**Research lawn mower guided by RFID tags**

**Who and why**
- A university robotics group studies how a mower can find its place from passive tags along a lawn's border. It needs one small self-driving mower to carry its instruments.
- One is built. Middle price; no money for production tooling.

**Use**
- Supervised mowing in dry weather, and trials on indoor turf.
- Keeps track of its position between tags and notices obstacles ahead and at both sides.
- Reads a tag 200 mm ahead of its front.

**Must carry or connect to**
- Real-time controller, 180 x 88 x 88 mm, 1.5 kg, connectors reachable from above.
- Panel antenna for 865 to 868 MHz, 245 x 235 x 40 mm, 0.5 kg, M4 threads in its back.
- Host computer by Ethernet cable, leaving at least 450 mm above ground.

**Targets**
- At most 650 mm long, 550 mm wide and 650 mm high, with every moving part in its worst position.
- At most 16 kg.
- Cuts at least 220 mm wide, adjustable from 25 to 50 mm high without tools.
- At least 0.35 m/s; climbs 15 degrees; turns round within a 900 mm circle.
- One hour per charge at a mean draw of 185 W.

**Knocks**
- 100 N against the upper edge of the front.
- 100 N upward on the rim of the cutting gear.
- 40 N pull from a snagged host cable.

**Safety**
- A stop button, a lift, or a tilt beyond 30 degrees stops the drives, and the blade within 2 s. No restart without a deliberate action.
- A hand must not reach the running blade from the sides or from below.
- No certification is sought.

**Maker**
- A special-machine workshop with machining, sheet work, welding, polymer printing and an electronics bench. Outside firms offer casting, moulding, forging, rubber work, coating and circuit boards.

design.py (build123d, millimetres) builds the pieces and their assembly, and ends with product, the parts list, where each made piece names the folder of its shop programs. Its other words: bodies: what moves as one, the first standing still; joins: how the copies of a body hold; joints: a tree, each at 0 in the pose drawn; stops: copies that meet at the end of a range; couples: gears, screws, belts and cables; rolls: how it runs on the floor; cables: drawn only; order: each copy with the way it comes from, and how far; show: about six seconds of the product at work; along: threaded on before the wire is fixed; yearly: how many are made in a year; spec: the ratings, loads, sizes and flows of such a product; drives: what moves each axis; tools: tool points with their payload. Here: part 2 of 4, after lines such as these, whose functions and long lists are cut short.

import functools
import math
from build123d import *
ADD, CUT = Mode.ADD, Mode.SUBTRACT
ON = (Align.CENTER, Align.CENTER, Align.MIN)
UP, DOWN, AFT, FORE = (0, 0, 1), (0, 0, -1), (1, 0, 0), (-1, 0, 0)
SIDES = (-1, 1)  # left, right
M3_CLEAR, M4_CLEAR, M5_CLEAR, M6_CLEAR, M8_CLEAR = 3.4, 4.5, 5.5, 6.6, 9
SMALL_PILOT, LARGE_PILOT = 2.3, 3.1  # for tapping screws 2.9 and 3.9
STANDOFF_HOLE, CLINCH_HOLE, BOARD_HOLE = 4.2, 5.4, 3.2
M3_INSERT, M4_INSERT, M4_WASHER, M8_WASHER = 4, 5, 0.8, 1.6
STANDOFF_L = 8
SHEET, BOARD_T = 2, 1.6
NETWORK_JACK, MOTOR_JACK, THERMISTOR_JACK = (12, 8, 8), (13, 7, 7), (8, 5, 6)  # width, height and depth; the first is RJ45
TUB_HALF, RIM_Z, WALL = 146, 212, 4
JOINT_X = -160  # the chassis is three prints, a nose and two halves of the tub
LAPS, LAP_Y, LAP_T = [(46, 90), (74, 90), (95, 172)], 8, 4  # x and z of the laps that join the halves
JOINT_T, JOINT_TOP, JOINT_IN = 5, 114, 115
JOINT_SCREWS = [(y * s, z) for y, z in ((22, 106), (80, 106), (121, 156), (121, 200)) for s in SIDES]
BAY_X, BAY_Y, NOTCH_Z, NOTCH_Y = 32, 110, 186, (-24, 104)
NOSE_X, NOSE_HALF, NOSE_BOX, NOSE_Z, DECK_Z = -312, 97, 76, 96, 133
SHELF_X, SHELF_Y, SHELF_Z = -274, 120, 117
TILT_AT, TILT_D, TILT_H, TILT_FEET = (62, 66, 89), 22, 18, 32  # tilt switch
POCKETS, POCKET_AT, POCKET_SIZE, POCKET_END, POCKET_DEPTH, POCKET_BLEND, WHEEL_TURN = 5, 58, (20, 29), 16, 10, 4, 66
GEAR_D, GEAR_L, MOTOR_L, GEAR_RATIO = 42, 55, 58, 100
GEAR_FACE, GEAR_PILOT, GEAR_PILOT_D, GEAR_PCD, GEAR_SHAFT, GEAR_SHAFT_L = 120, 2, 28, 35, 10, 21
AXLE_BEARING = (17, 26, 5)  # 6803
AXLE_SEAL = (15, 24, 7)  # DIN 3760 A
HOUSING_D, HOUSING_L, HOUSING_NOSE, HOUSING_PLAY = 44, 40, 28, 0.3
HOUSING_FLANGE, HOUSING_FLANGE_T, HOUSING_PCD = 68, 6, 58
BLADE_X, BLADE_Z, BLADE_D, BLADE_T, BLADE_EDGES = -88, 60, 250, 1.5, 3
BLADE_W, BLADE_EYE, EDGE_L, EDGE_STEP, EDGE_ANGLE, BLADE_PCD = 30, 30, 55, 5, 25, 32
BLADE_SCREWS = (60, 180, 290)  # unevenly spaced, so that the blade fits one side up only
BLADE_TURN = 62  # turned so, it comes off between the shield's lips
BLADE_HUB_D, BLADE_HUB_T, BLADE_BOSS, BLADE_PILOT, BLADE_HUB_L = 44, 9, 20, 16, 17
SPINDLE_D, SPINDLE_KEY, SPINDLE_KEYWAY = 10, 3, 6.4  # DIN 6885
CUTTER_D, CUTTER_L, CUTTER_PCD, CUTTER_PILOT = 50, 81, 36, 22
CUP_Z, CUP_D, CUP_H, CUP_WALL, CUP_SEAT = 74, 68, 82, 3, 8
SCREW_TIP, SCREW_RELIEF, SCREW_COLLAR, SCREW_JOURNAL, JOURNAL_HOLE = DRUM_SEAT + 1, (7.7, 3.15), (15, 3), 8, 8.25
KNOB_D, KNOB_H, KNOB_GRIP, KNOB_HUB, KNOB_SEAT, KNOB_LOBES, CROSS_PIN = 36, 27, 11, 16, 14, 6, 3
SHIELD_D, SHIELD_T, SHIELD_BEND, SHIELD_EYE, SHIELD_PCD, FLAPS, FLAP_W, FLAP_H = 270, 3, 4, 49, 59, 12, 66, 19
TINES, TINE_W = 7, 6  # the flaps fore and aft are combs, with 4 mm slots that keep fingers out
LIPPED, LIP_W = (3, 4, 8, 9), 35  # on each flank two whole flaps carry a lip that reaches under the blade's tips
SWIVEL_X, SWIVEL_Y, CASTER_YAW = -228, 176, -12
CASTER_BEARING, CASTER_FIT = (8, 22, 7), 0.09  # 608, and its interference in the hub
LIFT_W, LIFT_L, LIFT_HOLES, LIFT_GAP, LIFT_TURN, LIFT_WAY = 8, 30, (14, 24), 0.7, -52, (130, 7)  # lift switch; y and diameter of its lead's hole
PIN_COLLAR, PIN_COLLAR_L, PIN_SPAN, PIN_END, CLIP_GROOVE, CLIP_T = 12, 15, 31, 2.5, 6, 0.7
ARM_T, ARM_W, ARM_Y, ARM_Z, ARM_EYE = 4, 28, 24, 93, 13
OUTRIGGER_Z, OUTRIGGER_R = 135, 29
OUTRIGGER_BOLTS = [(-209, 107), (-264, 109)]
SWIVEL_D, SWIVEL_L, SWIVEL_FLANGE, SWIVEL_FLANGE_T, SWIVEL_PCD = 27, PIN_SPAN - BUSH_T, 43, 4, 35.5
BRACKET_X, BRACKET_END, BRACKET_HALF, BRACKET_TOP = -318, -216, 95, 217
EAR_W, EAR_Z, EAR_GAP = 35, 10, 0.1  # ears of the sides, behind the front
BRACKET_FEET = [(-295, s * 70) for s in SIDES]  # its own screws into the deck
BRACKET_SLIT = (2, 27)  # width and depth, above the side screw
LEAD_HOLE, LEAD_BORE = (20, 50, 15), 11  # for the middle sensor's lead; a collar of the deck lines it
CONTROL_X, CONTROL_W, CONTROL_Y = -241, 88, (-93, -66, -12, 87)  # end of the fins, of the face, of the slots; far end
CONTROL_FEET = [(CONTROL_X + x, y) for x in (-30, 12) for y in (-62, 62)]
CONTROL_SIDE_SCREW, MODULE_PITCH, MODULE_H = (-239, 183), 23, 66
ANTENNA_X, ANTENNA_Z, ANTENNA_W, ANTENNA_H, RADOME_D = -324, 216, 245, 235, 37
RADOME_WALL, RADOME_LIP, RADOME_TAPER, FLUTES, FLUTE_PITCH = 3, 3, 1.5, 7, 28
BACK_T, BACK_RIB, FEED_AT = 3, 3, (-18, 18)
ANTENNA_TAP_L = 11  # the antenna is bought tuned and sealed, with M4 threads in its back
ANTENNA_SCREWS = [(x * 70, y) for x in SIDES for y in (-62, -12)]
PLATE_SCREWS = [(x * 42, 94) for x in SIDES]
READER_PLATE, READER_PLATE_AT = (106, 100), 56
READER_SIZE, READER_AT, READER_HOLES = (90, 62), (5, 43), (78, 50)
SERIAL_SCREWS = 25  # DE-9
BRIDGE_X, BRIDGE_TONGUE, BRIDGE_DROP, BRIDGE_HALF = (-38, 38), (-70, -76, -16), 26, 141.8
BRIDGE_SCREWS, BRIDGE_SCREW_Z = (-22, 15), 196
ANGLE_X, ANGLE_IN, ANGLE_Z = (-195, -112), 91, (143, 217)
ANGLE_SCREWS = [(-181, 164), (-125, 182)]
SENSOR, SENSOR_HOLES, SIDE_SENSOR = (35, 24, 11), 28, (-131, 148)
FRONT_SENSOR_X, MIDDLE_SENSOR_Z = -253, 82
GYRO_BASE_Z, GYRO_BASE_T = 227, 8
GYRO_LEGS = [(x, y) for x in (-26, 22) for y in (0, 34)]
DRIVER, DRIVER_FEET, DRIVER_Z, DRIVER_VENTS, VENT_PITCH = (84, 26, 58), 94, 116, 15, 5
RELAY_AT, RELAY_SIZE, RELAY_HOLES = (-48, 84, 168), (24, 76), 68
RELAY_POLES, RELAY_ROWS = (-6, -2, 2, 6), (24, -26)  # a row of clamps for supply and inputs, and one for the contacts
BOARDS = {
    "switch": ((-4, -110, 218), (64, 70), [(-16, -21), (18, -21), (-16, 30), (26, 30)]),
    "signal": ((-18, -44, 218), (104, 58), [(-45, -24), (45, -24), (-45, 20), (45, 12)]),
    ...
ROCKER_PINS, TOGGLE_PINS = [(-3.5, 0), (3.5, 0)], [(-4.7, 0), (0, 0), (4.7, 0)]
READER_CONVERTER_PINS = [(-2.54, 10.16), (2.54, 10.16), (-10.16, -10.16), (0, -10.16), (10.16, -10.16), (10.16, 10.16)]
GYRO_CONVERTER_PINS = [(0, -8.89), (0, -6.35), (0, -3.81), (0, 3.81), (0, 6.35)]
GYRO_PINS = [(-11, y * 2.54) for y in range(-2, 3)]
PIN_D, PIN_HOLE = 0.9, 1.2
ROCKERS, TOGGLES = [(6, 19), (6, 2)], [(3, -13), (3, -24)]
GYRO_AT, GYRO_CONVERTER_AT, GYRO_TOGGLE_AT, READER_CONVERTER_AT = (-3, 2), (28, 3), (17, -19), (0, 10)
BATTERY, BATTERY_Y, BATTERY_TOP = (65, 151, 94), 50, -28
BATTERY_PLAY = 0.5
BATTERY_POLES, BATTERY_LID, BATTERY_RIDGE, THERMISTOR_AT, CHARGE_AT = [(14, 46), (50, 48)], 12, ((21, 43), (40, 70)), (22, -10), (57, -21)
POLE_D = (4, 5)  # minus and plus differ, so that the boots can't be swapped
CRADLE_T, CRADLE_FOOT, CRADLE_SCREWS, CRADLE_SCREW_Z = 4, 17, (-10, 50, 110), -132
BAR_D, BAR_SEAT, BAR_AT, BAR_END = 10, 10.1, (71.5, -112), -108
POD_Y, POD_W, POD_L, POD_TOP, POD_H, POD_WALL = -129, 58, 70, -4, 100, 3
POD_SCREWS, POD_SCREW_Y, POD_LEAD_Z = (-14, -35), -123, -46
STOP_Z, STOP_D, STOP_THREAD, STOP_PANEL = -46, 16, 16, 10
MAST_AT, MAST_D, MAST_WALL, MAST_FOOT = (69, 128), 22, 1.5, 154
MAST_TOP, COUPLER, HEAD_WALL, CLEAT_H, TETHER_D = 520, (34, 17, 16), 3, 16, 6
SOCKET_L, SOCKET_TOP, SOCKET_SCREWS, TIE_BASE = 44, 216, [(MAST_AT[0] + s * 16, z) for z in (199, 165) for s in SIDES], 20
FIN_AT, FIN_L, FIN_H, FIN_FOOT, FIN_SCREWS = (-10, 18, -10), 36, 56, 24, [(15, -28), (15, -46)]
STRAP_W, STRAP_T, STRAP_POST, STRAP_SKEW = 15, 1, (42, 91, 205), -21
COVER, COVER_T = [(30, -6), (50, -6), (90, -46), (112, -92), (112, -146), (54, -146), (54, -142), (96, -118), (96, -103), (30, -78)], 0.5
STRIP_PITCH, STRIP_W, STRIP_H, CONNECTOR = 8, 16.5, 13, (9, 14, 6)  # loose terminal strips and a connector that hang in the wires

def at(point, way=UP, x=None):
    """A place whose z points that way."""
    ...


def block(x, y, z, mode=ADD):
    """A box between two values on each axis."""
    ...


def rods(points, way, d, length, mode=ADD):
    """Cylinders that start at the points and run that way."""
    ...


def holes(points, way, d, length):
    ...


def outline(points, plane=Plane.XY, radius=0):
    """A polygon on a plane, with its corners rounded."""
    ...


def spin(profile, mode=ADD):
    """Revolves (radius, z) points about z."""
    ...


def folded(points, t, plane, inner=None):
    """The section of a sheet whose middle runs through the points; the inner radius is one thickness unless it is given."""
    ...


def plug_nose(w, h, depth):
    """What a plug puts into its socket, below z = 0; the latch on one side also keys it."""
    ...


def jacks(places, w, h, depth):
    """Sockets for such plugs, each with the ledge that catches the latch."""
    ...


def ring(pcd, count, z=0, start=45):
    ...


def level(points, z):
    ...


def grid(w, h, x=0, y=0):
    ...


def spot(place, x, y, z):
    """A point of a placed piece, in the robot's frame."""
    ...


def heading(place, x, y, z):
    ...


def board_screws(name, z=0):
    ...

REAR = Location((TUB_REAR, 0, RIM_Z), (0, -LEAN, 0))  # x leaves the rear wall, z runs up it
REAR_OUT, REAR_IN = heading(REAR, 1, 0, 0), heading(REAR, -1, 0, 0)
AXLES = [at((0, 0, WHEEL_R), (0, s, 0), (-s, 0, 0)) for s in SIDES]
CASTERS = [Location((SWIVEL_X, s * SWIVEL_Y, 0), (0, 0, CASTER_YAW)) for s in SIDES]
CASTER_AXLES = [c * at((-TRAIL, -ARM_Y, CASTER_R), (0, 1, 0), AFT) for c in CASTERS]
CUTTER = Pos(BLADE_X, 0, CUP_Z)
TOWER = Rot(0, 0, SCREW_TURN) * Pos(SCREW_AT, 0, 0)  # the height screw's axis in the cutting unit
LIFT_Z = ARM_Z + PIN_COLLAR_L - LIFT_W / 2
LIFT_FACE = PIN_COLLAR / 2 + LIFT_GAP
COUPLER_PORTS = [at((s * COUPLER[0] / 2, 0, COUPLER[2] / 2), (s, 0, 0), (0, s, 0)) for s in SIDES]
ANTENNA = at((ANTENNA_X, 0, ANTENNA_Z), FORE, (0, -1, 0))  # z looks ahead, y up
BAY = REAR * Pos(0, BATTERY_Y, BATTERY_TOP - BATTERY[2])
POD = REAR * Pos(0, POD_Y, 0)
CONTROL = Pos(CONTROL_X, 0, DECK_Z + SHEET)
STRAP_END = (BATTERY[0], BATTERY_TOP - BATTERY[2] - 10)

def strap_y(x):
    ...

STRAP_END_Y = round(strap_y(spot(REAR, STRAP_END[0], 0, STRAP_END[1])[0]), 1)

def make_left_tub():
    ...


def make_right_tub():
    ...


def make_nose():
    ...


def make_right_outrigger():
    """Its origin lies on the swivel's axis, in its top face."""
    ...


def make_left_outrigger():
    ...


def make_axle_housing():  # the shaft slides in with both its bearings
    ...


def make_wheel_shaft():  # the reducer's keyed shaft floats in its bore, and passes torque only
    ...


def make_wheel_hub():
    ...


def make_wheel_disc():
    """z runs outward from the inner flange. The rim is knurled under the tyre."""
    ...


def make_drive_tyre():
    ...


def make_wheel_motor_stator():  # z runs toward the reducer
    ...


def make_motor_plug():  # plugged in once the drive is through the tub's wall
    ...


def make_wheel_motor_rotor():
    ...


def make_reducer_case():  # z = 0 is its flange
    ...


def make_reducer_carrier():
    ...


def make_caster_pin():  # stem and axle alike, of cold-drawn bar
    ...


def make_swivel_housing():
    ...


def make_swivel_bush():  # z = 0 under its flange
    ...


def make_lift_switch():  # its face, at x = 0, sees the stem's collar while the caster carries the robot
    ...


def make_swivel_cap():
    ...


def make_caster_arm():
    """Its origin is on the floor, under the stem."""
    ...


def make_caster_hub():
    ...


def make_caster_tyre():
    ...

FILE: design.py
def make_height_knob():
    with BuildPart() as knob:
        with BuildSketch(Plane.XY.offset(KNOB_H - KNOB_GRIP)) as grip:
            Circle(KNOB_D / 2)
            with PolarLocations(KNOB_D / 2 + 3, KNOB_LOBES):
                Circle(6, mode=CUT)
            fillet(grip.vertices(), 2)
        extrude(amount=KNOB_GRIP)
        chamfer(knob.edges().group_by(Axis.Z)[-1], 1)
        Cylinder(KNOB_HUB / 2, KNOB_H, align=ON)
        holes([(0, 0, 0)], UP, JOURNAL_HOLE, KNOB_SEAT + 1)
        holes([(-KNOB_HUB, 0, KNOB_SEAT / 2)], AFT, CROSS_PIN - 0.1, 2 * KNOB_HUB)  # printed small, and drilled to the pin's size
    return knob.part


SHIELD_FLAT = SHIELD_D / 2 - SHIELD_T - SHIELD_BEND  # to where the flaps begin to bend
TINE_PITCH = (FLAP_W - TINE_W) / (TINES - 1)
WHOLE_FLAPS, COMBS = ([Rot(0, 0, k * 360 / FLAPS) for k in range(FLAPS) if (k in LIPPED) == whole] for whole in (True, False))


def shield_plate():
    with BuildSketch() as plate:
        RegularPolygon(SHIELD_FLAT, FLAPS, major_radius=False, rotation=180 / FLAPS)
        Circle(SHIELD_EYE / 2, mode=CUT)
        with PolarLocations(SHIELD_PCD / 2, 4):
            Circle(M4_CLEAR / 2, mode=CUT)
    return plate.sketch


def make_shield():
    """Lips cover the blade's tips where a hand lifts the flanks."""
    mid, top = (SHIELD_D - SHIELD_T) / 2, -SHIELD_T / 2
    section = folded([(SHIELD_FLAT - 2, top), (mid, top), (mid, -FLAP_H)], SHIELD_T, Plane.XZ, SHIELD_BEND)
    with BuildPart() as flap:
        extrude(section, FLAP_W / 2, both=True)
    with BuildPart() as tine:
        extrude(section, TINE_W / 2, both=True)
    with BuildPart() as shield:
        extrude(shield_plate(), SHIELD_T, dir=DOWN)
        with Locations(*WHOLE_FLAPS):
            add(flap.part)
        with Locations(*COMBS), GridLocations(0, TINE_PITCH, 1, TINES):
            add(tine.part)
    return shield.part


def lip_flat():
    """x runs out between the lip's two flaps. It covers half of their edges, and the open corner takes the weld."""
    half, edges = 180 / FLAPS, []
    for r in ((SHIELD_D - SHIELD_T) / 2, SHIELD_D / 2 - LIP_W):
        x, y, _ = spot(Rot(0, 0, half), r, FLAP_W / 2, 0)
        edges.append([(x, -y), (r / math.cos(math.radians(half)), 0), (x, y)])
    return outline(edges[0] + edges[1][::-1], radius=3)


def make_shield_lip():
    with BuildPart() as lip:
        extrude(lip_flat(), SHIELD_T, dir=UP)
    return lip.part


BLADE_HOLES = [spot(Rot(0, 0, turn), BLADE_PCD / 2, 0, 0)[:2] for turn in BLADE_SCREWS]
BLADE_HUB_OUTSIDE = [
    (BLADE_PILOT / 2 - 0.35, 0), (BLADE_PILOT / 2 - 0.05, 0.3), (BLADE_PILOT / 2 - 0.05, BLADE_T), (BLADE_HUB_D / 2, BLADE_T),
    (BLADE_HUB_D / 2, BLADE_T + BLADE_HUB_T - 0.5), (BLADE_HUB_D / 2 - 0.5, BLADE_T + BLADE_HUB_T), (BLADE_BOSS / 2, BLADE_T + BLADE_HUB_T),
    (BLADE_BOSS / 2, BLADE_HUB_L - 0.5), (BLADE_BOSS / 2 - 0.5, BLADE_HUB_L),
]


def make_blade_hub():
    with BuildPart() as hub:
        spin([(SPINDLE_D / 2, 0), *BLADE_HUB_OUTSIDE, (SPINDLE_D / 2, BLADE_HUB_L)])
        block((0, SPINDLE_KEYWAY), (-SPINDLE_KEY / 2, SPINDLE_KEY / 2), (0, BLADE_HUB_L), CUT)
        holes(level(BLADE_HOLES, 0), UP, 5, BLADE_HUB_L)
    return hub.part


def blade_flat():
    r, half = BLADE_D / 2, BLADE_W / 2
    arm = [(0, -half), (r - EDGE_L - EDGE_STEP, -half), (r - EDGE_L, -half - EDGE_STEP), (r, -half - EDGE_STEP), (r, half - 3), (0, half + 6)]
    with BuildSketch() as flat:
        with PolarLocations(0, BLADE_EDGES):
            Polygon(*arm, align=None)
        Circle(BLADE_EYE)
        Circle(r, mode=Mode.INTERSECT)
        Circle(BLADE_PILOT / 2 + 0.1, mode=CUT)
        with Locations(*BLADE_HOLES):
            Circle(M5_CLEAR / 2, mode=CUT)
    return flat.sketch


def make_blade():
    edge, run = -BLADE_W / 2 - EDGE_STEP, 2 * BLADE_T / math.tan(math.radians(EDGE_ANGLE))
    with BuildPart() as blade:
        extrude(blade_flat(), BLADE_T, dir=UP)
        for k in range(BLADE_EDGES):
            turn = Rot(0, 0, k * 360 / BLADE_EDGES)
            bevel = outline([(edge, 0), (edge + run, 2 * BLADE_T), (edge - 1, 2 * BLADE_T), (edge - 1, 0)], Plane(turn * Plane.YZ.offset(BLADE_D / 2).location))
            extrude(bevel, EDGE_L + 2 * EDGE_STEP, dir=heading(turn, -1, 0, 0), mode=CUT)
    return blade.part


def make_blade_motor_stator():  # z = 0 is its flange
    r = CUTTER_D / 2
    with BuildPart() as stator:
        spin([(6.05, -2), (CUTTER_PILOT / 2, -2), (CUTTER_PILOT / 2, 0), (r, 0), (r, CUTTER_L - 1), (r - 1, CUTTER_L), (5.5, CUTTER_L), (5.5, CUTTER_L - 2),
              (3.05, CUTTER_L - 2), (3.05, CUTTER_L - 10), (13.5, CUTTER_L - 10), (13.5, 12), (6.05, 12)])
        holes(ring(CUTTER_PCD, 4), UP, 4, 10)
    return stator.part


def make_blade_motor_rotor():
    end = BLADE_Z + 0.5 - CUP_Z - CUP_SEAT
    shoulder, r = end - 0.5 + BLADE_HUB_L, SPINDLE_D / 2 - 0.01
    with BuildPart() as rotor:
        spin([(0, end), (r, end), (r, shoulder), (6, shoulder), (6, 12.1), (13, 12.1), (13, CUTTER_L - 10.1), (3, CUTTER_L - 10.1), (3, CUTTER_L + 14), (0, CUTTER_L + 14)])
        block((0, SPINDLE_KEYWAY - 0.2), (0.01 - SPINDLE_KEY / 2, SPINDLE_KEY / 2 - 0.01), (end + 2, shoulder - 2))
        holes([(0, 0, end)], UP, 4, 12)
    return rotor.part


# ---- Front bracket and antenna

BRACKET_HOLES = [(x - BRACKET_X, y) for x, y in CONTROL_FEET + BRACKET_FEET]
BRACKET_SIDE_HOLE = (CONTROL_SIDE_SCREW[0] - BRACKET_X, CONTROL_SIDE_SCREW[1] - DECK_Z)
BRACKET_FRONT_HOLES = [(y, ANTENNA_Z + z - DECK_Z) for y, z in ANTENNA_SCREWS]
BRACKET_L, BRACKET_H, BRACKET_FRONT = BRACKET_END - BRACKET_X, BRACKET_TOP - DECK_Z, BRACKET_HALF - 3 * SHEET
BRACKET_ROOT = 3 * SHEET + EAR_GAP  # where the sides begin


def make_front_bracket():
    """The antenna's screws clamp the front to the ears of the sides, which makes a box of it."""
    mid, side, ear = SHEET / 2, BRACKET_HALF - SHEET / 2, 1.5 * SHEET + EAR_GAP
    with BuildPart() as bracket:
        extrude(folded([(-side, BRACKET_H), (-side, mid), (side, mid), (side, BRACKET_H)], SHEET, Plane.YZ.offset(BRACKET_ROOT)), BRACKET_L - BRACKET_ROOT, dir=AFT)
        extrude(folded([(mid, BRACKET_H), (mid, mid), (10, mid)], SHEET, Plane.XZ), BRACKET_FRONT, both=True)
        for s in SIDES:
            extrude(folded([(10, s * side), (ear, s * side), (ear, s * (BRACKET_HALF - EAR_W))], SHEET, Plane.XY.offset(EAR_Z)), BRACKET_H - EAR_Z, dir=UP)
        holes(level(BRACKET_HOLES, 0), UP, M4_CLEAR, SHEET)
        holes([(*LEAD_HOLE[:2], 0)], UP, LEAD_HOLE[2], SHEET)
        holes([(0, y, z) for y, z in BRACKET_FRONT_HOLES], AFT, M4_CLEAR, BRACKET_ROOT)
        holes([(BRACKET_SIDE_HOLE[0], -BRACKET_HALF, BRACKET_SIDE_HOLE[1])], (0, 1, 0), M4_CLEAR, SHEET)
        with Locations((BRACKET_SIDE_HOLE[0], -side, BRACKET_H)):
            Box(BRACKET_SLIT[0], SHEET, 2 * BRACKET_SLIT[1], mode=CUT)
    return bracket.part


def panel(inset, z):
    """The antenna's outline, set in by so much, at a depth."""
    with BuildSketch(Plane.XY.offset(z)) as sketch:
        RectangleRounded(ANTENNA_W - 2 * inset, ANTENNA_H - 2 * inset, max(11 - inset, 2))
    return sketch.sketch


def make_radome():
    top, front = ANTENNA_H / 2, RADOME_LIP + RADOME_TAPER
    with BuildPart() as radome:
        loft([panel(0, 0), panel(0, 4), panel(RADOME_LIP, 4 + RADOME_LIP), panel(front, RADOME_D - 1.5), panel(front + 1.5, RADOME_D)], ruled=True)
        with BuildSketch(Plane((FEED_AT[0], top - front, 16), AFT, (0, 1, 0))):  # pad round the lead
            RectangleRounded(44, 30, 8)
        extrude(amount=front, taper=45)
        loft([panel(RADOME_LIP + RADOME_WALL, 0), panel(front + RADOME_WALL, RADOME_D - 2)], mode=CUT)
        for s in SIDES:
            side = ANTENNA_W / 2 - front
            flute = [(s * (side - 1.8), RADOME_D + 1), (s * (side + 3), RADOME_D + 1), (s * (side + 3), 13.5), (s * (side - 0.3), 17)]
            for k in range(FLUTES):
                extrude(outline(flute, Plane.XZ.offset((k - FLUTES // 2) * FLUTE_PITCH)), 9, both=True, mode=CUT)
        holes([(FEED_AT[0], top, FEED_AT[1])], (0, -1, 0), 8, 12)
    return radome.part


def make_antenna_back():
    low = -BACK_T - BACK_RIB
    with BuildPart() as back:
        extrude(panel(0, 0), BACK_T, dir=DOWN)
        for x in (-100, -70, -42, 42, 70, 100):
            block((x - 3, x + 3), (-96, 96), (low, -BACK_T))
        for y in (-94, -62, -12, 20, 94):
            block((-100, 100), (y - 2, y + 2), (low, -BACK_T))
        rods(level(ANTENNA_SCREWS + PLATE_SCREWS, low), UP, 12, ANTENNA_TAP_L + 2)
        holes(level(ANTENNA_SCREWS + PLATE_SCREWS, low), UP, 4, ANTENNA_TAP_L)
    return back.part


def reader_plate_flat():
    with BuildSketch() as flat:
        with Locations((0, READER_PLATE_AT)):
            RectangleRounded(*READER_PLATE, 3)
        with Locations(*PLATE_SCREWS):
            Circle(M4_CLEAR / 2, mode=CUT)
        with Locations(*grid(*READER_HOLES, *READER_AT)):
            Circle(STANDOFF_HOLE / 2, mode=CUT)
    return flat.sketch


def make_reader_plate():
    with BuildPart() as plate:
        extrude(reader_plate_flat(), SHEET, dir=UP)
    return plate.part


def make_lead_boot():
    with BuildPart() as boot:
        spin([(0, -8), (4, -8), (4, 0), (5, 0), (5, 7), (3.6, 11), (0, 11)])
    return boot.part


READER = at((ANTENNA_X + BACK_T + BACK_RIB + STANDOFF_L, -READER_AT[0], ANTENNA_Z + READER_AT[1]), AFT, (0, 1, 0))
READER_PORT, CONTROL_PORT, NETWORK_PORT = (15, 36, 8), (-7, -50, CONTROL_W), (24, -32, CONTROL_W)


def make_reader_board():
    with BuildPart() as board:
        Box(*READER_SIZE, BOARD_T, align=ON)
        holes(level(grid(*READER_HOLES), 0), UP, BOARD_HOLE, BOARD_T)
    return board.part


def make_reader_module():
    """Screening can, serial socket (DE-9), aerial socket (SMA) and supply plug."""
    x, y, z = READER_PORT
    with BuildPart() as module:
        block((-32, 30), (-19, 19), (BOARD_T, BOARD_T + 6))
        block((x - 15.5, x + 15.5), (18, y), (BOARD_T, z + 6))
        block((-42, -31), (-6, 2), (BOARD_T, BOARD_T + 8))
        rods([(-42, -2, 6)], FORE, 6.3, 10)
        block((29, 42), (-10, 0), (BOARD_T, BOARD_T + 9))
        holes([(x + s * SERIAL_SCREWS / 2, y, z) for s in SIDES], (0, -1, 0), 3, 7)
    return module.part


def make_serial_plug():  # DE-9 hood with its two thumb screws
    with BuildPart() as plug:
        extrude(outline([(-16.5, 0), (16.5, 0), (16.5, 20), (8, 27), (7, 42), (-7, 42), (-8, 27), (-16.5, 20)], Plane.XZ), 7.5, both=True)
        chamfer(plug.faces().filter_by(Axis.Y).edges(), 1.2)
        ends = [(s * SERIAL_SCREWS / 2, 0) for s in SIDES]
        rods(level(ends, 18), UP, 6, 24)
        rods(level(ends, 0), DOWN, 3, 5)
        rods([(0, 0, 42)], UP, 10, 4)
    return plug.part


# ---- Controller: its origin lies under the middle of its base

SLOTS = [CONTROL_Y[2] + (k + 0.5) * MODULE_PITCH for k in range(4)]
MODULE_W, MODULE_PLUG = CONTROL_W - 6, (54, 12, 11)


def make_controller_chassis():
    fins, face, slots, far = CONTROL_Y
    half = CONTROL_W / 2
    with BuildPart() as chassis:
        extrude(outline([(fins, 0), (far, 0), (far, CONTROL_W), (face - 1, CONTROL_W), (face - 3, 70), (fins + 8, 62), (fins, 56)], Plane.YZ), half, both=True)
        chamfer(chassis.edges().filter_by(Axis.X).group_by(Axis.Z)[0], 2)
        for k in range(6):
            block((4 - half, half), (fins, fins + 9), (6 + 9 * k, 11 + 9 * k), CUT)
        rods([(CONTROL_SIDE_SCREW[0] - CONTROL_X, fins, CONTROL_SIDE_SCREW[1] - DECK_Z - SHEET)], (0, 1, 0), 10, 12)
        block((-MODULE_W / 2, MODULE_W / 2), (slots, slots + 4 * MODULE_PITCH), (CONTROL_W - MODULE_H, CONTROL_W), CUT)
        block((-MODULE_W / 2, half), (face, slots), (CONTROL_W - 10, CONTROL_W), CUT)
        holes([(x - CONTROL_X, y, 0) for x, y in CONTROL_FEET], UP, 4, 9)
        holes([(CONTROL_SIDE_SCREW[0] - CONTROL_X, fins, CONTROL_SIDE_SCREW[1] - DECK_Z - SHEET)], (0, 1, 0), 4, 10)
    return chassis.part


def make_controller_face():
    _, face, slots, _ = CONTROL_Y
    with BuildPart() as front:
        block((-MODULE_W / 2, CONTROL_W / 2), (face, slots), (CONTROL_W - 10, CONTROL_W))
        block((-36, -20), (-36, -22), (CONTROL_W, CONTROL_W + 7))  # supply terminal
        rods([(-30, -54, CONTROL_W)], UP, 5, 7)
        holes([(CONTROL_PORT[0] + s * SERIAL_SCREWS / 2, *CONTROL_PORT[1:]) for s in SIDES], DOWN, 3, 7)
        jacks([NETWORK_PORT], *NETWORK_JACK)
        block((18, 30), (-52, -44), (CONTROL_W - 5, CONTROL_W), CUT)
    return front.part


def make_module(ports=0):
    with BuildPart() as module:
        Box(MODULE_W, MODULE_PITCH - 0.2, MODULE_H, align=ON)
        block((2 - MODULE_W / 2, MODULE_W / 2 - 2), (-9.5, 9.5), (MODULE_H - 1.5, MODULE_H), CUT)
        for k in range(ports):
            block((-36 + 19 * k, -22 + 19 * k), (-6, 6), (MODULE_H - 12, MODULE_H), CUT)
    return module.part


def make_terminal_strip(length, width, height):
    """A row of screw clamps at 5.08, open to the top."""
    poles = int(length // 5.08)
    with BuildPart() as strip:
        extrude(outline([(-width / 2, 0), (width / 2, 0), (width / 2, height), (2 - width / 2, height), (-width / 2, height - 4)], Plane.YZ), length / 2, both=True)
        row = [(k - (poles - 1) / 2) * 5.08 for k in range(poles)]
        holes([(x, 1.5, height) for x in row], DOWN, 3.2, 5)
        holes([(x, -width / 2, height / 3) for x in row], (0, 1, 0), 3.2, 2)
    return strip.part


def make_network_plug():  # RJ45
    with BuildPart() as plug:
        Box(*NETWORK_JACK[:2], 6, align=ON)
        plug_nose(*NETWORK_JACK)
        with BuildSketch(Plane.XY.offset(6)):
            Rectangle(13, 9)
        with BuildSketch(Plane.XY.offset(22)):
            Rectangle(7, 7)
        loft()
    return plug.part


# ---- Drivers, relay module and sensors


def make_driver_case():
    length, width, height = DRIVER
    with BuildPart() as case:
        Box(*DRIVER, align=ON)
        block((-DRIVER_FEET / 2 - 5, DRIVER_FEET / 2 + 5), (-8, 8), (0, 3))
        for k in range(6):
            for s in SIDES:
                block((s * (length / 2 - 2), s * length / 2), (3 - width / 2, width / 2 - 3), (14 + 7 * k, 18 + 7 * k), CUT)
        with Locations((0, 0, height - 7)), GridLocations(VENT_PITCH, width, DRIVER_VENTS, 2):
            Box(VENT_PITCH / 2, 3, 9, mode=CUT)
        holes([(s * DRIVER_FEET / 2, 0, 0) for s in SIDES], UP, M4_CLEAR, 3)
    return case.part


def make_relay_board():
    with BuildPart() as board:
        Box(*RELAY_SIZE, BOARD_T, align=ON)
        holes([(0, s * RELAY_HOLES / 2, 0) for s in SIDES], UP, BOARD_HOLE, BOARD_T)
    return board.part


def make_relay_block():
    with BuildPart() as relays:
        block((-8, 8), (-21, -2), (0, 15))
        block((-8, 8), (-1, 18), (0, 15))
        block((-3, 3), RELAY_ROWS, (0, 1))
        for y in RELAY_ROWS:
            block((-8.5, 8.5), (y - 4, y + 4), (0, 10))
            holes([(x, y, 10) for x in RELAY_POLES], DOWN, 3, 2)
    return relays.part


def make_tilt_switch():
    with BuildPart() as switch:
        with BuildSketch():
            SlotCenterToCenter(TILT_FEET, 9, 90)
        extrude(amount=2)
        Cylinder(TILT_D / 2, TILT_H, align=ON)
        holes([(0, s * TILT_FEET / 2, 0) for s in SIDES], UP, BOARD_HOLE, 2)
    return switch.part


def make_sensor():
    """It stands on its back and looks along z."""
    with BuildPart() as sensor:
        Box(*SENSOR, align=ON)
        fillet(sensor.edges().filter_by(Axis.Z), 1.5)
        with BuildSketch(Plane.XY.offset(SENSOR[2])):
            SlotOverall(17, 8)
        extrude(amount=-0.8, mode=CUT)
        ends = [(s * SENSOR_HOLES / 2, 0) for s in SIDES]
        holes(level(ends, 0), UP, 3.2, SENSOR[2])
        holes(level(ends, SENSOR[2]), DOWN, 5.8, 2.5)
    return sensor.part


def make_sensor_plug():  # M8
    with BuildPart() as plug:
        spin([(0, 0), (4, 0), (4, 2), (4.8, 2), (4.8, 9), (3.5, 9), (2.5, 12), (0, 12)])
    return plug.part


def make_coax_adapter():  # N to SMA
    with BuildPart() as adapter:
        spin([(0, 0), (5, 0), (7, 5), (10, 5), (10, 22), (8, 22), (8, 30), (4, 30), (4, 40), (0, 40)])
        with BuildSketch(Plane.XY.offset(24)):
            RegularPolygon(10, 6)
        extrude(amount=5)
    return adapter.part


def make_line_socket():  # M12
    with BuildPart() as socket:
        spin([(2.2, 0), (3.5, 0), (4.5, 8), (7, 16), (7, 32), (2.2, 32)])
    return socket.part


def make_line_nut():
    with BuildPart() as nut:
        spin([(2.2, 0), (7.3, 0), (7.3, 5), (6.5, 5), (6.5, 6), (7.3, 6), (7.3, 12), (6, 13), (2.2, 13)])
    return nut.part


def make_angle_plug():  # M12: z is its nose, x its lead
    with BuildPart() as plug:
        rods([(0, 0, 0)], UP, 12, 13)
        with Locations(at((0, 0, 7), AFT)):
            Cone(6, 4, 28, align=ON)
    return plug.part


def make_wire_strip():  # three poles in a row along y; the wires enter along x
    rows = (-STRIP_PITCH, 0, STRIP_PITCH)
    towers = [(s * STRIP_W / 4, y) for s in SIDES for y in rows]
    with BuildPart() as strip:
        Box(6, 2 * STRIP_PITCH, 4, align=ON)
        for y in rows:
            block((-STRIP_W / 2, STRIP_W / 2), (y - 3.2, y + 3.2), (0, 7))
        rods(level(towers, 0), UP, 5.6, STRIP_H)
        holes(level(towers, STRIP_H), DOWN, 4, 3)
    return strip.part


def make_wire_connector():  # plug and socket, mated along y
    with BuildPart() as connector:
        Box(*CONNECTOR)
        chamfer(connector.edges().filter_by(Axis.Y), 0.8)
        block((-1.5, 1.5), (-4, 4), (0, CONNECTOR[2] / 2 + 1.5))
    return connector.part


# ---- Bridge, side angles and boards

BRIDGE_STANDOFFS = [p[:2] for name in ("switch", "signal", "converter") for p in board_screws(name)]
ANGLE_STANDOFFS = [(x, -y) for x, y, _ in board_screws("sensor")]
SIDE_SENSOR_HOLES = [(SIDE_SENSOR[0] + s * SENSOR_HOLES / 2, SIDE_SENSOR[1]) for s in SIDES]


def make_bridge():
    """Its origin lies in its top face, over the axle."""
    side, (tip, near, far) = BRIDGE_HALF - SHEET / 2, BRIDGE_TONGUE
    with BuildPart() as bridge:
        section = [(-side, -BRIDGE_DROP), (-side, -SHEET / 2), (side, -SHEET / 2), (side, -BRIDGE_DROP)]
        extrude(folded(section, SHEET, Plane.YZ.offset(BRIDGE_X[0])), BRIDGE_X[1] - BRIDGE_X[0], dir=AFT)
        block((tip, BRIDGE_X[0]), (near, far), (-SHEET, 0))
        holes(level(BRIDGE_STANDOFFS, 0), DOWN, STANDOFF_HOLE, SHEET)
        holes(level(GYRO_LEGS, 0), DOWN, M3_CLEAR, SHEET)
        holes([(x, -TUB_HALF, BRIDGE_SCREW_Z - RIM_Z) for x in BRIDGE_SCREWS], (0, 1, 0), CLINCH_HOLE, 2 * TUB_HALF)
    return bridge.part


@functools.cache
def make_right_angle():
    """Its origin lies level with its top face, over the middle of the axle."""
    face, top = TUB_HALF + SHEET / 2, ANGLE_Z[1]
    with BuildPart() as angle:
        section = [(ANGLE_IN, -SHEET / 2), (face, -SHEET / 2), (face, ANGLE_Z[0] - top)]
        extrude(folded(section, SHEET, Plane.YZ.offset(ANGLE_X[0])), ANGLE_X[1] - ANGLE_X[0], dir=AFT)
        holes(level(ANGLE_STANDOFFS, 0), DOWN, STANDOFF_HOLE, SHEET)
        holes([(x, TUB_HALF, z - top) for x, z in ANGLE_SCREWS], (0, 1, 0), M4_CLEAR, SHEET)
        holes([(x, TUB_HALF, z - top) for x, z in SIDE_SENSOR_HOLES], (0, 1, 0), M3_CLEAR, SHEET)
    return angle.part


def make_left_angle():
    with BuildPart() as angle:
        add(make_right_angle())
        mirror(about=Plane.XZ, mode=Mode.REPLACE)
    return angle.part


def make_gyro_base():
    """Its origin lies on the bridge, under the middle of its board."""
    (x0, y0, _), (w, h), screws = BOARDS["gyro"]
    low = GYRO_BASE_Z - RIM_Z
    top, legs = low + GYRO_BASE_T, [(x - x0, y - y0, 0) for x, y in GYRO_LEGS]
    with BuildPart() as base:
        block((-w / 2, w / 2), (-h / 2, h / 2), (low, top))
        block((1.5 - w / 2, w / 2 - 1.5), (1.5 - h / 2, h / 2 - 1.5), (low + 2.5, top), CUT)
        rods(level(screws, top), DOWN, 8, 10)
        rods(legs, UP, 9, low)
        holes(level(screws, top), DOWN, SMALL_PILOT, 10)
        holes(legs, UP, SMALL_PILOT, 10)
    return base.part


def shifted(pins, *places):
    return [(x + u, y + v) for x, y in places for u, v in pins]


PIN_HOLES = {
    "switch": shifted(ROCKER_PINS, *ROCKERS) + shifted(TOGGLE_PINS, *TOGGLES),
    "gyro": shifted(GYRO_PINS, GYRO_AT) + shifted(GYRO_CONVERTER_PINS, GYRO_CONVERTER_AT) + shifted(TOGGLE_PINS, GYRO_TOGGLE_AT),
    "converter": shifted(READER_CONVERTER_PINS, READER_CONVERTER_AT),
}


def make_board(name):
    _, size, screws = BOARDS[name]
    with BuildPart() as board:
        Box(*size, BOARD_T, align=ON)
        holes(level(screws, 0), UP, BOARD_HOLE, BOARD_T)
        if name in PIN_HOLES:
            holes(level(PIN_HOLES[name], 0), UP, PIN_HOLE, BOARD_T)
    return board.part


def make_switch_board():
    return make_board("switch")


def make_signal_board():
    return make_board("signal")


def make_gyro_board():
    return make_board("gyro")


def make_converter_board():
    return make_board("converter")


def make_sensor_board():
    return make_board("sensor")


def make_power_board():
    return make_board("power")


def pins(points):
    rods(level(points, 0), DOWN, PIN_D, 3.2)


def make_rocker_housing():
    with BuildPart() as housing:
        Box(19, 13, 10, align=ON)
        block((-10.5, 10.5), (-7.5, 7.5), (10, 12))
        chamfer(housing.edges().group_by(Axis.Z)[-1], 0.6)
        block((-7.5, 7.5), (-5, 5), (8, 12), CUT)
        holes([(0, -6, 9.5)], (0, 1, 0), 2, 12)
        pins(ROCKER_PINS)
    return housing.part


def make_rocker():
    with BuildPart() as rocker:
        extrude(outline([(-7.3, 8), (7.3, 8), (7.3, 12.6), (0, 12.8), (-6.5, 15.5), (-7.3, 13)], Plane.XZ), 4.8, both=True)
        rods([(0, -6, 9.5)], (0, 1, 0), 2, 12)
    return rocker.part


def make_toggle_case():
    with BuildPart() as case:
        Box(13, 8, 8, align=ON)
        holes([(0, 0, 8)], DOWN, 5, 3)
        block((-4, 4), (-4, 4), (5, 6.5), CUT)
        pins(TOGGLE_PINS)
    return case.part


def make_toggle_lever():
    with BuildPart() as lever:
        with BuildSketch(Plane.XY.offset(8)):
            RegularPolygon(4.6, 6)
        extrude(amount=2)
        rods([(0, 0, 10)], UP, 6, 5)
        rods([(0, 0, 8)], DOWN, 5, 3)
        block((-4, 4), (-4, 4), (5, 6.5))
        with Locations(Location((0, 0, 14), (0, -12, 0))):
            Cone(1, 1.5, 10, align=ON)
    return lever.part


def make_reader_converter():  # 1.6 x 1 inch case
    with BuildPart() as converter:
        Box(25.4, 40.6, 10.2, align=ON)
        fillet(converter.edges().filter_by(Axis.Z), 1)
        pins(READER_CONVERTER_PINS)
    return converter.part


def make_gyro_converter():  # SIP-8 case
    with BuildPart() as converter:
        Box(9.2, 21.8, 11.1, align=ON)
        pins(GYRO_CONVERTER_PINS)
    return converter.part


def make_gyro_module():
    with BuildPart() as module:
        block((-12.2, -9.8), (-6.4, 6.4), (0, 2.5))
        block((-13, 13), (-11.5, 11.5), (2.5, 4))
        block((-3, 4), (-4, 3), (4, 6.5))  # yaw gyro; the other two stand on edge
        block((-5, 7), (8, 10), (4, 13))
        block((9, 11), (-8, 4), (4, 13))
        pins(GYRO_PINS)
    return module.part

# ---- Rear: battery, pod and mast


def make_cradle():
    """Its origin lies on the rear wall, under the middle of the battery."""
    deep, half, (bar_x, bar_z) = BATTERY[0], BATTERY[1] / 2 + BATTERY_PLAY, BAR_AT
    seat = BATTERY_TOP - BATTERY[2]
    bar_z, strap = bar_z - seat, (STRAP_END[0], STRAP_END_Y - BATTERY_Y, STRAP_END[1] - seat)
    cheek = [(0, -CRADLE_FOOT), (CRADLE_T, -CRADLE_FOOT), (deep, -CRADLE_T), (bar_x + 9, bar_z - 7), (bar_x + 9, bar_z + 9), (bar_x - 9, bar_z + 9), (bar_x - 20, 4), (0, 4)]
    with BuildPart() as cradle:
        block((0, deep), (-half, half), (-CRADLE_T, 0))
        block((0, CRADLE_T), (-half, half), (-CRADLE_FOOT, 0))
        for s in SIDES:
            extrude(outline(cheek, Plane.XZ.offset(s * (half + CRADLE_T / 2))), CRADLE_T / 2, both=True)
            extrude(outline(cheek[:3] + [(0, -CRADLE_T)], Plane.XZ.offset(s * 28)), 1.5, both=True)
        block((deep - 15, deep), (strap[1] - 9, strap[1] + 9), (-17, 0))
        holes([strap], FORE, M4_INSERT, 10)
        holes([(0, y - BATTERY_Y, CRADLE_SCREW_Z - seat) for y in CRADLE_SCREWS], AFT, M4_CLEAR, CRADLE_T)
        holes([(bar_x, -BATTERY[1], bar_z)], (0, 1, 0), BAR_SEAT, 2 * BATTERY[1])
    return cradle.part


BAR_L = round(BATTERY_Y + BATTERY[1] / 2 + CRADLE_T - BAR_END)


def make_rear_bar():
    with BuildPart() as bar:
        Cylinder(BAR_D / 2, BAR_L, align=ON)
    return bar.part


def make_battery():
    deep, wide, high = BATTERY
    with BuildPart() as battery:
        block((0, deep), (-wide / 2, wide / 2), (0, high))
        fillet(battery.edges(), 1.5)
        with BuildSketch(Plane.XY.offset(high - BATTERY_LID)):  # the lid's seam
            with Locations((deep / 2, 0)):
                Rectangle(deep + 2, wide + 2)
                RectangleRounded(deep - 1.2, wide - 1.2, 1, mode=CUT)
        extrude(amount=0.8, mode=CUT)
        block(*BATTERY_RIDGE, (high, high + 2))
        for (x, y), d in zip(BATTERY_POLES, POLE_D):
            rods([(x, y, high)], UP, d, 5)
        jacks([(*THERMISTOR_AT, high)], *THERMISTOR_JACK)
        holes([(*CHARGE_AT, high)], DOWN, 8, 9)
    return battery.part


def make_charge_socket():  # for a 5.5 x 2.1 barrel plug
    with BuildPart() as socket:
        Box(10, 14, 3, align=ON)
        fillet(socket.edges().filter_by(Axis.Z), 1.5)
        rods([(0, 0, 0)], DOWN, 8, 9)
        holes([(0, 0, 3)], DOWN, 5.7, 10)
        rods([(0, 0, 1)], DOWN, 2, 9)
    return socket.part


def make_terminal_boot(length, pole):
    with BuildPart() as boot:
        block((-4.5, 4.5), (-4, length - 4), (0, 7))
        fillet(boot.edges().group_by(Axis.Z)[-1], 1.5)
        rods([(0, -4, 3.5)], (0, -1, 0), 5.5, 8)
        holes([(0, 0, 0)], UP, pole - 0.06, 5.5)
    return boot.part


def make_battery_plug():
    with BuildPart() as plug:
        block((-7, 7), (-9, 9), (0, 8))
        block((-2, 2), (-7, 5), (8, 10))
        plug_nose(*THERMISTOR_JACK)
    return plug.part


def make_strap():
    half, (x, y, z) = STRAP_T / 2, STRAP_POST
    rear = [spot(REAR, BATTERY[0] + half, 0, height)[::2] for height in (BATTERY_TOP + half, STRAP_END[1] - 9)]
    side = STRAP_W / 2 / math.cos(math.radians(STRAP_SKEW))
    with BuildPart() as strap:
        extrude(folded([(x - 9, z + half), (x + 12, z + half), *rear], STRAP_T, Plane.XZ), TUB_HALF, both=True)
        band = [(u, strap_y(u) + s * side) for u, s in ((0, -1), (250, -1), (250, 1), (0, 1))]
        extrude(outline(band), RIM_Z, dir=UP, mode=Mode.INTERSECT)
        holes([STRAP_POST], UP, 4, STRAP_T)
        holes([spot(REAR, STRAP_END[0], STRAP_END_Y, STRAP_END[1])], REAR_OUT, 4, STRAP_T)
    return strap.part


def make_bay_cover():
    with BuildPart() as cover:
        extrude(outline(COVER), COVER_T, dir=UP)
    return cover.part


def fin_flat(start):
    """The fin's blade from so far off the rear wall; x runs forward."""
    with BuildSketch() as flat:
        Polygon((start, 0), (start, -FIN_H), (FIN_L, -FIN_H), (FIN_L, 0), align=None)
        fillet(flat.vertices().group_by(Axis.X)[-1], 4)
    return flat.sketch


def make_fin():
    with BuildPart() as fin:
        extrude(folded([(-SHEET / 2, FIN_FOOT), (-SHEET / 2, SHEET / 2), (-8, SHEET / 2)], SHEET, Plane.XY), FIN_H, dir=DOWN)
        extrude(Plane((0, 0, 0), FORE, (0, 1, 0)) * fin_flat(8), SHEET, dir=(0, 1, 0))
        holes([(0, y, z) for y, z in FIN_SCREWS], FORE, M3_CLEAR, SHEET)
    return fin.part


def pod_plan(inset, z):
    half = POD_W / 2 - inset
    with BuildSketch(Plane.XY.offset(z)) as plan:
        with BuildLine():
            Polyline((POD_L - POD_W / 2, half), (inset, half), (inset, -half), (POD_L - POD_W / 2, -half))
            ThreePointArc((POD_L - POD_W / 2, -half), (POD_L - inset, 0), (POD_L - POD_W / 2, half))
        make_face()
    return plan.sketch


def make_pod():
    """It stands on the rear wall and is open below."""
    foot, (bar_x, bar_z) = POD_TOP - POD_H, BAR_AT
    screws = [(0, POD_SCREW_Y - POD_Y, z) for z in POD_SCREWS]
    with BuildPart() as pod:
        extrude(pod_plan(0, foot), POD_H, dir=UP)
        fillet([e for e in pod.edges().group_by(Axis.Z)[-1] if e.center().X > 1], 7)
        lug = [(30, foot), (bar_x - 2, bar_z - 9), (bar_x + 9, bar_z - 9), (bar_x + 9, bar_z + 8), (44, foot + 26), (30, foot + 26)]
        extrude(outline(lug, Plane.XZ.offset(0.5 - POD_W / 2), 2), POD_W / 2 + POD_Y - BAR_END - 0.5, dir=(0, -1, 0))
        extrude(pod_plan(POD_WALL, foot), POD_H - WALL, dir=UP, mode=CUT)
        rods([(POD_L + 1, 0, STOP_Z)], FORE, STOP_D + 10, STOP_PANEL)
        rods(screws, AFT, 10, 14)
        holes(screws, AFT, LARGE_PILOT, 13)
        holes([(POD_L + 1, 0, STOP_Z)], FORE, STOP_D + 0.3, STOP_PANEL)
        holes([(0, 0, POD_LEAD_Z)], AFT, 9, POD_WALL)
        holes([(bar_x, 0, bar_z)], (0, 1, 0), BAR_D + 0.3, POD_W)
    return pod.part


def make_stop_switch():  # 16 mm panel thread, z = 0 on the panel
    with BuildPart() as switch:
        spin([(0, -32), (7, -32), (7, -STOP_THREAD), (STOP_D / 2, -STOP_THREAD), (STOP_D / 2, 0), (11.5, 0), (11.5, 5), (0, 5)])
    return switch.part


def make_stop_nut():  # knurled ring
    return make_ring(STOP_D, STOP_D + 5, 4)


def make_stop_knob():
    with BuildPart() as knob:
        spin([(0, 5), (9, 5), (9, 7), (13, 8), (13, 22), (0, 22)])
        fillet(knob.edges().group_by(Axis.Z)[-1], 6)
    return knob.part


def make_mast_socket():
    """Its origin is the mast's foot."""
    half, high = (TUB_HALF - 2 * WALL - BAY_Y) / 2, SOCKET_TOP - MAST_FOOT
    with BuildPart() as socket:
        block((-SOCKET_L / 2, SOCKET_L / 2), (-half, half - 0.3), (-WALL, high))
        chamfer(socket.edges().group_by(Axis.Z)[-1].filter_by(Axis.Y), 5)
        holes([(0, 0, 0)], UP, MAST_D + 0.4, high)
        holes([(x - MAST_AT[0], -half, z - MAST_FOOT) for x, z in SOCKET_SCREWS], (0, 1, 0), LARGE_PILOT, 14)
    return socket.part


def make_mast():
    with BuildPart() as mast:
        Cylinder(MAST_D / 2, MAST_TOP - MAST_FOOT, align=ON)
        holes([(0, 0, 0)], UP, MAST_D - 2 * MAST_WALL, MAST_TOP)
    return mast.part


def make_mast_head():
    """It holds the coupler crosswise. The tether is woven through the two slots of its cleat, which takes the pull off the plug."""
    half, wide, top = MAST_D / 2 + HEAD_WALL, COUPLER[1] / 2 + 0.15, COUPLER[2] + 2 * HEAD_WALL
    with BuildPart() as head:
        rods([(0, 0, 0)], DOWN, MAST_D - 2 * MAST_WALL - 0.3, MAST_D)
        chamfer(head.edges().group_by(Axis.Z)[0], 1)
        block((-half, half), (-wide - HEAD_WALL, wide + HEAD_WALL), (0, top))
        block((-half, half), (-wide, wide), (HEAD_WALL, top - HEAD_WALL + 0.3), CUT)
        block((-half, half), (-HEAD_WALL, HEAD_WALL), (top, top + CLEAT_H))
        for x in (-TETHER_D, TETHER_D):
            holes([(x, -HEAD_WALL, top + TETHER_D)], (0, 1, 0), TETHER_D + 0.5, 2 * HEAD_WALL)
            with Locations((x, 0, top + TETHER_D)):
                Box(TETHER_D - 1, 2 * HEAD_WALL, CLEAT_H, align=ON, mode=CUT)
    return head.part


def make_tether_socket():  # the controller's lead goes into the front jack, the tether into the rear one
    with BuildPart() as socket:
        Box(*COUPLER, align=ON)
        jacks(COUPLER_PORTS, *NETWORK_JACK)
    return socket.part


def make_tie_base():
    with BuildPart() as base:
        Box(TIE_BASE, TIE_BASE, 1.5, align=ON)
        fillet(base.edges().filter_by(Axis.Z), 2)
    return base.part


# ---- Standard parts


def make_screw(d, length, head, high, form):
    """A cap, button, pan or tapping screw, standing on the face that it bears on."""
    r, rim = d / 2, head / 2
    tip = [(0, -length), (0.1 * d, -length), (r, 0.8 * d - length)] if form == "tapping" else [(0, -length), (0.39 * d, -length), (r, 0.11 * d - length)]
    with BuildPart() as screw:
        with BuildSketch(Plane.XZ):
            with BuildLine():
                side, crown = {"cap": (0.9, 0.9), "button": (0.15, 0.4)}.get(form, (0.45, 0.55))
                Polyline((rim * crown, high), (0, high), *tip, (r, 0), (rim, 0), (rim, high * side))
                SagittaArc((rim * crown, high), (rim, high * side), 0.1 * high * (1 - side))
            make_face()
        revolve(axis=Axis.Z)
        with BuildSketch(Plane.XY.offset(high)):
            if form in ("cap", "button"):
                RegularPolygon((0.4 if form == "cap" else 0.31) * d, 6, major_radius=False)
            else:
                Rectangle(0.9 * d, 0.2 * d)
                Rectangle(0.2 * d, 0.9 * d)
        extrude(amount=-0.55 * high, mode=CUT)
    return screw.part


def make_ring(bore, outside, high, start=0):
    """A washer, insert, standoff or sleeve."""
    with BuildPart() as ring_:
        spin([(bore / 2, start), (outside / 2, start), (outside / 2, start + high), (bore / 2, start + high)])
    return ring_.part


def make_bearing(bore, outside, width):
    """The inner ring with its row of balls, and the outer ring with its seals."""
    lip, track, rings = (2 * bore + outside) / 6, (bore + 3 * outside) / 8, []
    for face, play in ((bore / 2, 0), (outside / 2, 0.04)):
        low, high = 0.28 * width - play, 0.72 * width + play
        with BuildPart() as ring_:
            spin([(face, 0), (lip + 2 * play, 0), (lip + 2 * play, low), (track + play, low), (track + play, high), (lip + 2 * play, high), (lip + 2 * play, width), (face, width)])
        rings.append(ring_.part)
    return rings


def make_lock_nut():  # ISO 7040 M6
    with BuildPart() as nut:
        with BuildSketch():
            RegularPolygon(5, 6, major_radius=False)
        extrude(amount=5.2)
        Cylinder(4.7, 7, align=ON)
        holes([(0, 0, 0)], UP, 6, 7)
    return nut.part


def make_clinch_nut():  # M4
    with BuildPart() as nut:
        spin([(2, -0.9), (CLINCH_HOLE / 2, -0.9), (CLINCH_HOLE / 2, 0), (3.95, 0), (3.95, 2), (2, 2)])
    return nut.part


def make_clip():  # DIN 6799, open toward +x
    with BuildPart() as clip:
        Cylinder(6, CLIP_T, align=ON)
        holes([(0, 0, 0)], UP, CLIP_GROOVE, CLIP_T)
        extrude(outline([(0, 2.6), (2, 2.6), (7, 4.5), (7, -4.5), (2, -2.6), (0, -2.6)]), CLIP_T, dir=UP, mode=CUT)
    return clip.part


def make_cross_pin():  # slotted spring pin, ISO 8752
    r = CROSS_PIN / 2
    with BuildPart() as pin:
        spin([(r - 0.6, -KNOB_HUB), (r - 0.3, -KNOB_HUB), (r, 0.6 - KNOB_HUB), (r, -0.6), (r - 0.3, 0), (r - 0.6, 0)])
        block((-0.18, 0.18), (-r, 0), (-KNOB_HUB, 0), CUT)
    return pin.part


def make_shaft_seal():
    r, rim, w = AXLE_SEAL[0] / 2, AXLE_SEAL[1] / 2, AXLE_SEAL[2]
    with BuildPart() as seal:
        spin([(rim, 0), (rim, w), (r + 0.8, w), (r + 0.8, w - 2), (r, 2), (r + 1, 0.6), (r + 2, 1.2), (r + 2, w - 1.5), (rim - 1.3, w - 1.5), (rim - 1.3, 0)])
    return seal.part


# ---- Places

WHEEL_TURNS = [axle * Rot(0, 0, WHEEL_TURN) for axle in AXLES]
SENSORS = [
    *[at((FRONT_SENSOR_X, s * SWIVEL_Y, OUTRIGGER_Z + SENSOR[1] / 2), FORE, (0, -s, 0)) for s in SIDES],
    at((NOSE_X, 0, MIDDLE_SENSOR_Z), FORE, (0, 1, 0)),
    *[at((SIDE_SENSOR[0], s * (TUB_HALF + SHEET), SIDE_SENSOR[1]), (0, s, 0), FORE) for s in SIDES],
]
SERIAL_PLUGS = [CONTROL * Pos(*CONTROL_PORT), READER * at(READER_PORT, (0, 1, 0), AFT)]
BOOT = ANTENNA * at((FEED_AT[0], ANTENNA_H / 2, FEED_AT[1]), (0, 1, 0))
STOP = POD * at((POD_L + 1, 0, STOP_Z), AFT)
HEIGHT = CUTTER * TOWER
LIFT_SWITCHES = [Location((SWIVEL_X, s * SWIVEL_Y, LIFT_Z), (0, 0, s * LIFT_TURN)) * Pos(LIFT_FACE, 0, 0) for s in SIDES]
MOTORS = [a * Pos(0, 0, GEAR_FACE - GEAR_L - MOTOR_L) for a in AXLES]
TETHER = Pos(*MAST_AT, MAST_TOP + HEAD_WALL)
NETWORK_PLUGS = [CONTROL * Pos(*NETWORK_PORT), TETHER * COUPLER_PORTS[0]]
WIRE_STRIPS, WIRE_CONNECTOR = [Pos(-155, -20, 235), Pos(-266, 121, 191)], Pos(-73, -89, 226)
PINS = [c * Pos(0, 0, ARM_Z) for c in CASTERS] + CASTER_AXLES  # the stems, then the axles
SENSOR_BOARDS = [Location((BOARDS["sensor"][0][0], -s * BOARDS["sensor"][0][1], BOARDS["sensor"][0][2])) for s in SIDES]
SENSOR_BOARD_SCREWS = [spot(place, x, y, 0) for place in SENSOR_BOARDS for x, y in BOARDS["sensor"][2]]
BOLTS = [(x, s * y) for s in SIDES for x, y in OUTRIGGER_BOLTS]
BOOTS = [BAY * Pos(x, y, BATTERY[2]) for x, y in BATTERY_POLES]
BATTERY_PLUG = BAY * Pos(*THERMISTOR_AT, BATTERY[2])
COAX_ADAPTER = at((-144, -83, 291), (0.2, -0.92, -0.33))
LINE_SOCKET = at((-276, -122, 196), (0.6, -0.6, -0.5), (0.8, 0.6, 0.24))
TAPES = [at((-198, -133, 254), (-0.38, 0.9, 0.17)), at((-99, -17, 267), (0.82, -0.5, -0.24))]
STRAP_ENDS = [Pos(*STRAP_POST), REAR * at((STRAP_END[0], STRAP_END_Y, STRAP_END[1]), AFT)]
SLEEVE, SLEEVE_L = at((131, -23, 198), (-1, 0.12, -0.05), (0.12, 1, 0)), 50
MIDDLE_PLUG = at((-298, -10, 172), (0, -1, 0), UP)


def on(name, point, z=BOARD_T):
    """A place on top of a board."""
    x, y, base = BOARDS[name][0]
    return Pos(x + point[0], y + point[1], base + z)


if __name__ == "__main__":
    small_tapping, sensor_tapping = make_screw(2.9, 9.5, 5.5, 2.4, "tapping"), make_screw(2.9, 16, 5.5, 2.4, "tapping")
    short_tapping, long_tapping = make_screw(3.9, 13, 7.4, 3.2, "tapping"), make_screw(3.9, 16, 7.4, 3.2, "tapping")
    pan_m3, long_m3 = make_screw(3, 6, 5.6, 2.4, "pan"), make_screw(3, 40, 5.5, 3, "cap")
    cap_m4, button_m4, pan_m4 = make_screw(4, 12, 7, 4, "cap"), make_screw(4, 10, 7.6, 2.2, "button"), make_screw(4, 12, 8, 3.1, "pan")
    button_m3, long_m4 = make_screw(3, 8, 5.7, 1.65, "button"), make_screw(4, 14, 7.6, 2.2, "button")
    side_tapping, washer_m4, large_washer = make_screw(2.9, 19, 5.5, 2.4, "tapping"), make_ring(4.3, 9, M4_WASHER), make_ring(4.3, 12, 1)
    button_m5, button_m6 = make_screw(5, 10, 9.5, 2.75, "button"), make_screw(6, 12, 10.5, 3.3, "button")
    bolt_m6, button_m8 = make_screw(6, 40, 10, 6, "cap"), make_screw(8, 20, 14, 4.4, "button")
    washer_m6, washer_m8, lock_nut, clinch_nut = make_ring(6.4, 12, 1.6), make_ring(8.4, 16, M8_WASHER), make_lock_nut(), make_clinch_nut()
    insert, small_insert, standoff = make_ring(4, M4_INSERT, 8, -8), make_ring(3, M3_INSERT, 6, -6), make_ring(3, STANDOFF_HOLE, STANDOFF_L)
    axle_inner, axle_outer = make_bearing(*AXLE_BEARING)
    caster_inner, caster_outer = make_bearing(*CASTER_BEARING)
    housing, shaft, hub, disc, tyre = make_axle_housing(), make_wheel_shaft(), make_wheel_hub(), make_wheel_disc(), make_drive_tyre()
    stator, rotor, reducer, carrier = make_wheel_motor_stator(), make_wheel_motor_rotor(), make_reducer_case(), make_reducer_carrier()
    seal, motor_plug, clip, bush, lift_switch = make_shaft_seal(), make_motor_plug(), make_clip(), make_swivel_bush(), make_lift_switch()
    pin, arm, swivel, cap, caster_hub, caster_tyre = make_caster_pin(), make_caster_arm(), make_swivel_housing(), make_swivel_cap(), make_caster_hub(), make_caster_tyre()
    module, module_plug, serial_plug = make_module(), make_terminal_strip(*MODULE_PLUG), make_serial_plug()
    driver, driver_strip, sensor, sensor_plug = make_driver_case(), make_terminal_strip(DRIVER[0] - 4, 13, 13), make_sensor(), make_sensor_plug()
    rocker_housing, rocker, toggle_case, toggle_lever = make_rocker_housing(), make_rocker(), make_toggle_case(), make_toggle_lever()
    sensor_board, angle_plug, network_plug, wire_strip = make_sensor_board(), make_angle_plug(), make_network_plug(), make_wire_strip()
    start, *toggles = [on("switch", p) for p in TOGGLES] + [on("gyro", GYRO_TOGGLE_AT)]
    seats = (PIN_COLLAR_L, PIN_COLLAR_L + PIN_SPAN - CASTER_BEARING[2])
    swivel_top, back = OUTRIGGER_Z + SWIVEL_FLANGE_T, -BACK_T - BACK_RIB
    swivels = [Pos(SWIVEL_X, s * SWIVEL_Y, swivel_top) for s in SIDES]
    shield_lip, blade, module_z = make_shield_lip(), Location((BLADE_X, 0, BLADE_Z), (0, 0, BLADE_TURN)), CONTROL_W - MODULE_H
    assembly = Compound(children=[
        Location() * make_right_tub(),  # Right tub-1
        Location() * make_left_tub(),  # Left tub-1
        *[Pos(x, LAP_Y, z + LAP_T) * short_tapping for x, z in LAPS],  # Lap screw
        Location() * make_nose(),  # Nose-1
        *[at((JOINT_X + JOINT_T, y, z), AFT) * long_tapping for y, z in JOINT_SCREWS],  # Nose screw
        Pos(SWIVEL_X, -SWIVEL_Y, OUTRIGGER_Z) * make_left_outrigger(),  # Left outrigger-1
        Pos(SWIVEL_X, SWIVEL_Y, OUTRIGGER_Z) * make_right_outrigger(),  # Right outrigger-1
        *[Pos(x, y, OUTRIGGER_Z + 1.6) * bolt_m6 for x, y in BOLTS],  # Outrigger bolt
        *[Pos(x, y, z) * washer_m6 for z in (OUTRIGGER_Z, SHELF_Z - 11.6) for x, y in BOLTS],  # Outrigger washer
        *[at((x, y, SHELF_Z - 11.6), DOWN) * lock_nut for x, y in BOLTS],  # Outrigger nut
        *[a * Pos(*p) * insert for a in AXLES for p in ring(HOUSING_PCD, 4, TUB_HALF)],  # Flange insert
        *[a * Pos(0, 0, GEAR_FACE) * housing for a in AXLES],  # Axle housing
        *[a * Pos(*p) * cap_m4 for a in AXLES for p in ring(HOUSING_PCD, 4, TUB_HALF + HOUSING_FLANGE_T)],  # Flange screw
        *[a * Pos(0, 0, GEAR_FACE + HOUSING_L - AXLE_SEAL[2]) * seal for a in AXLES],  # Shaft seal
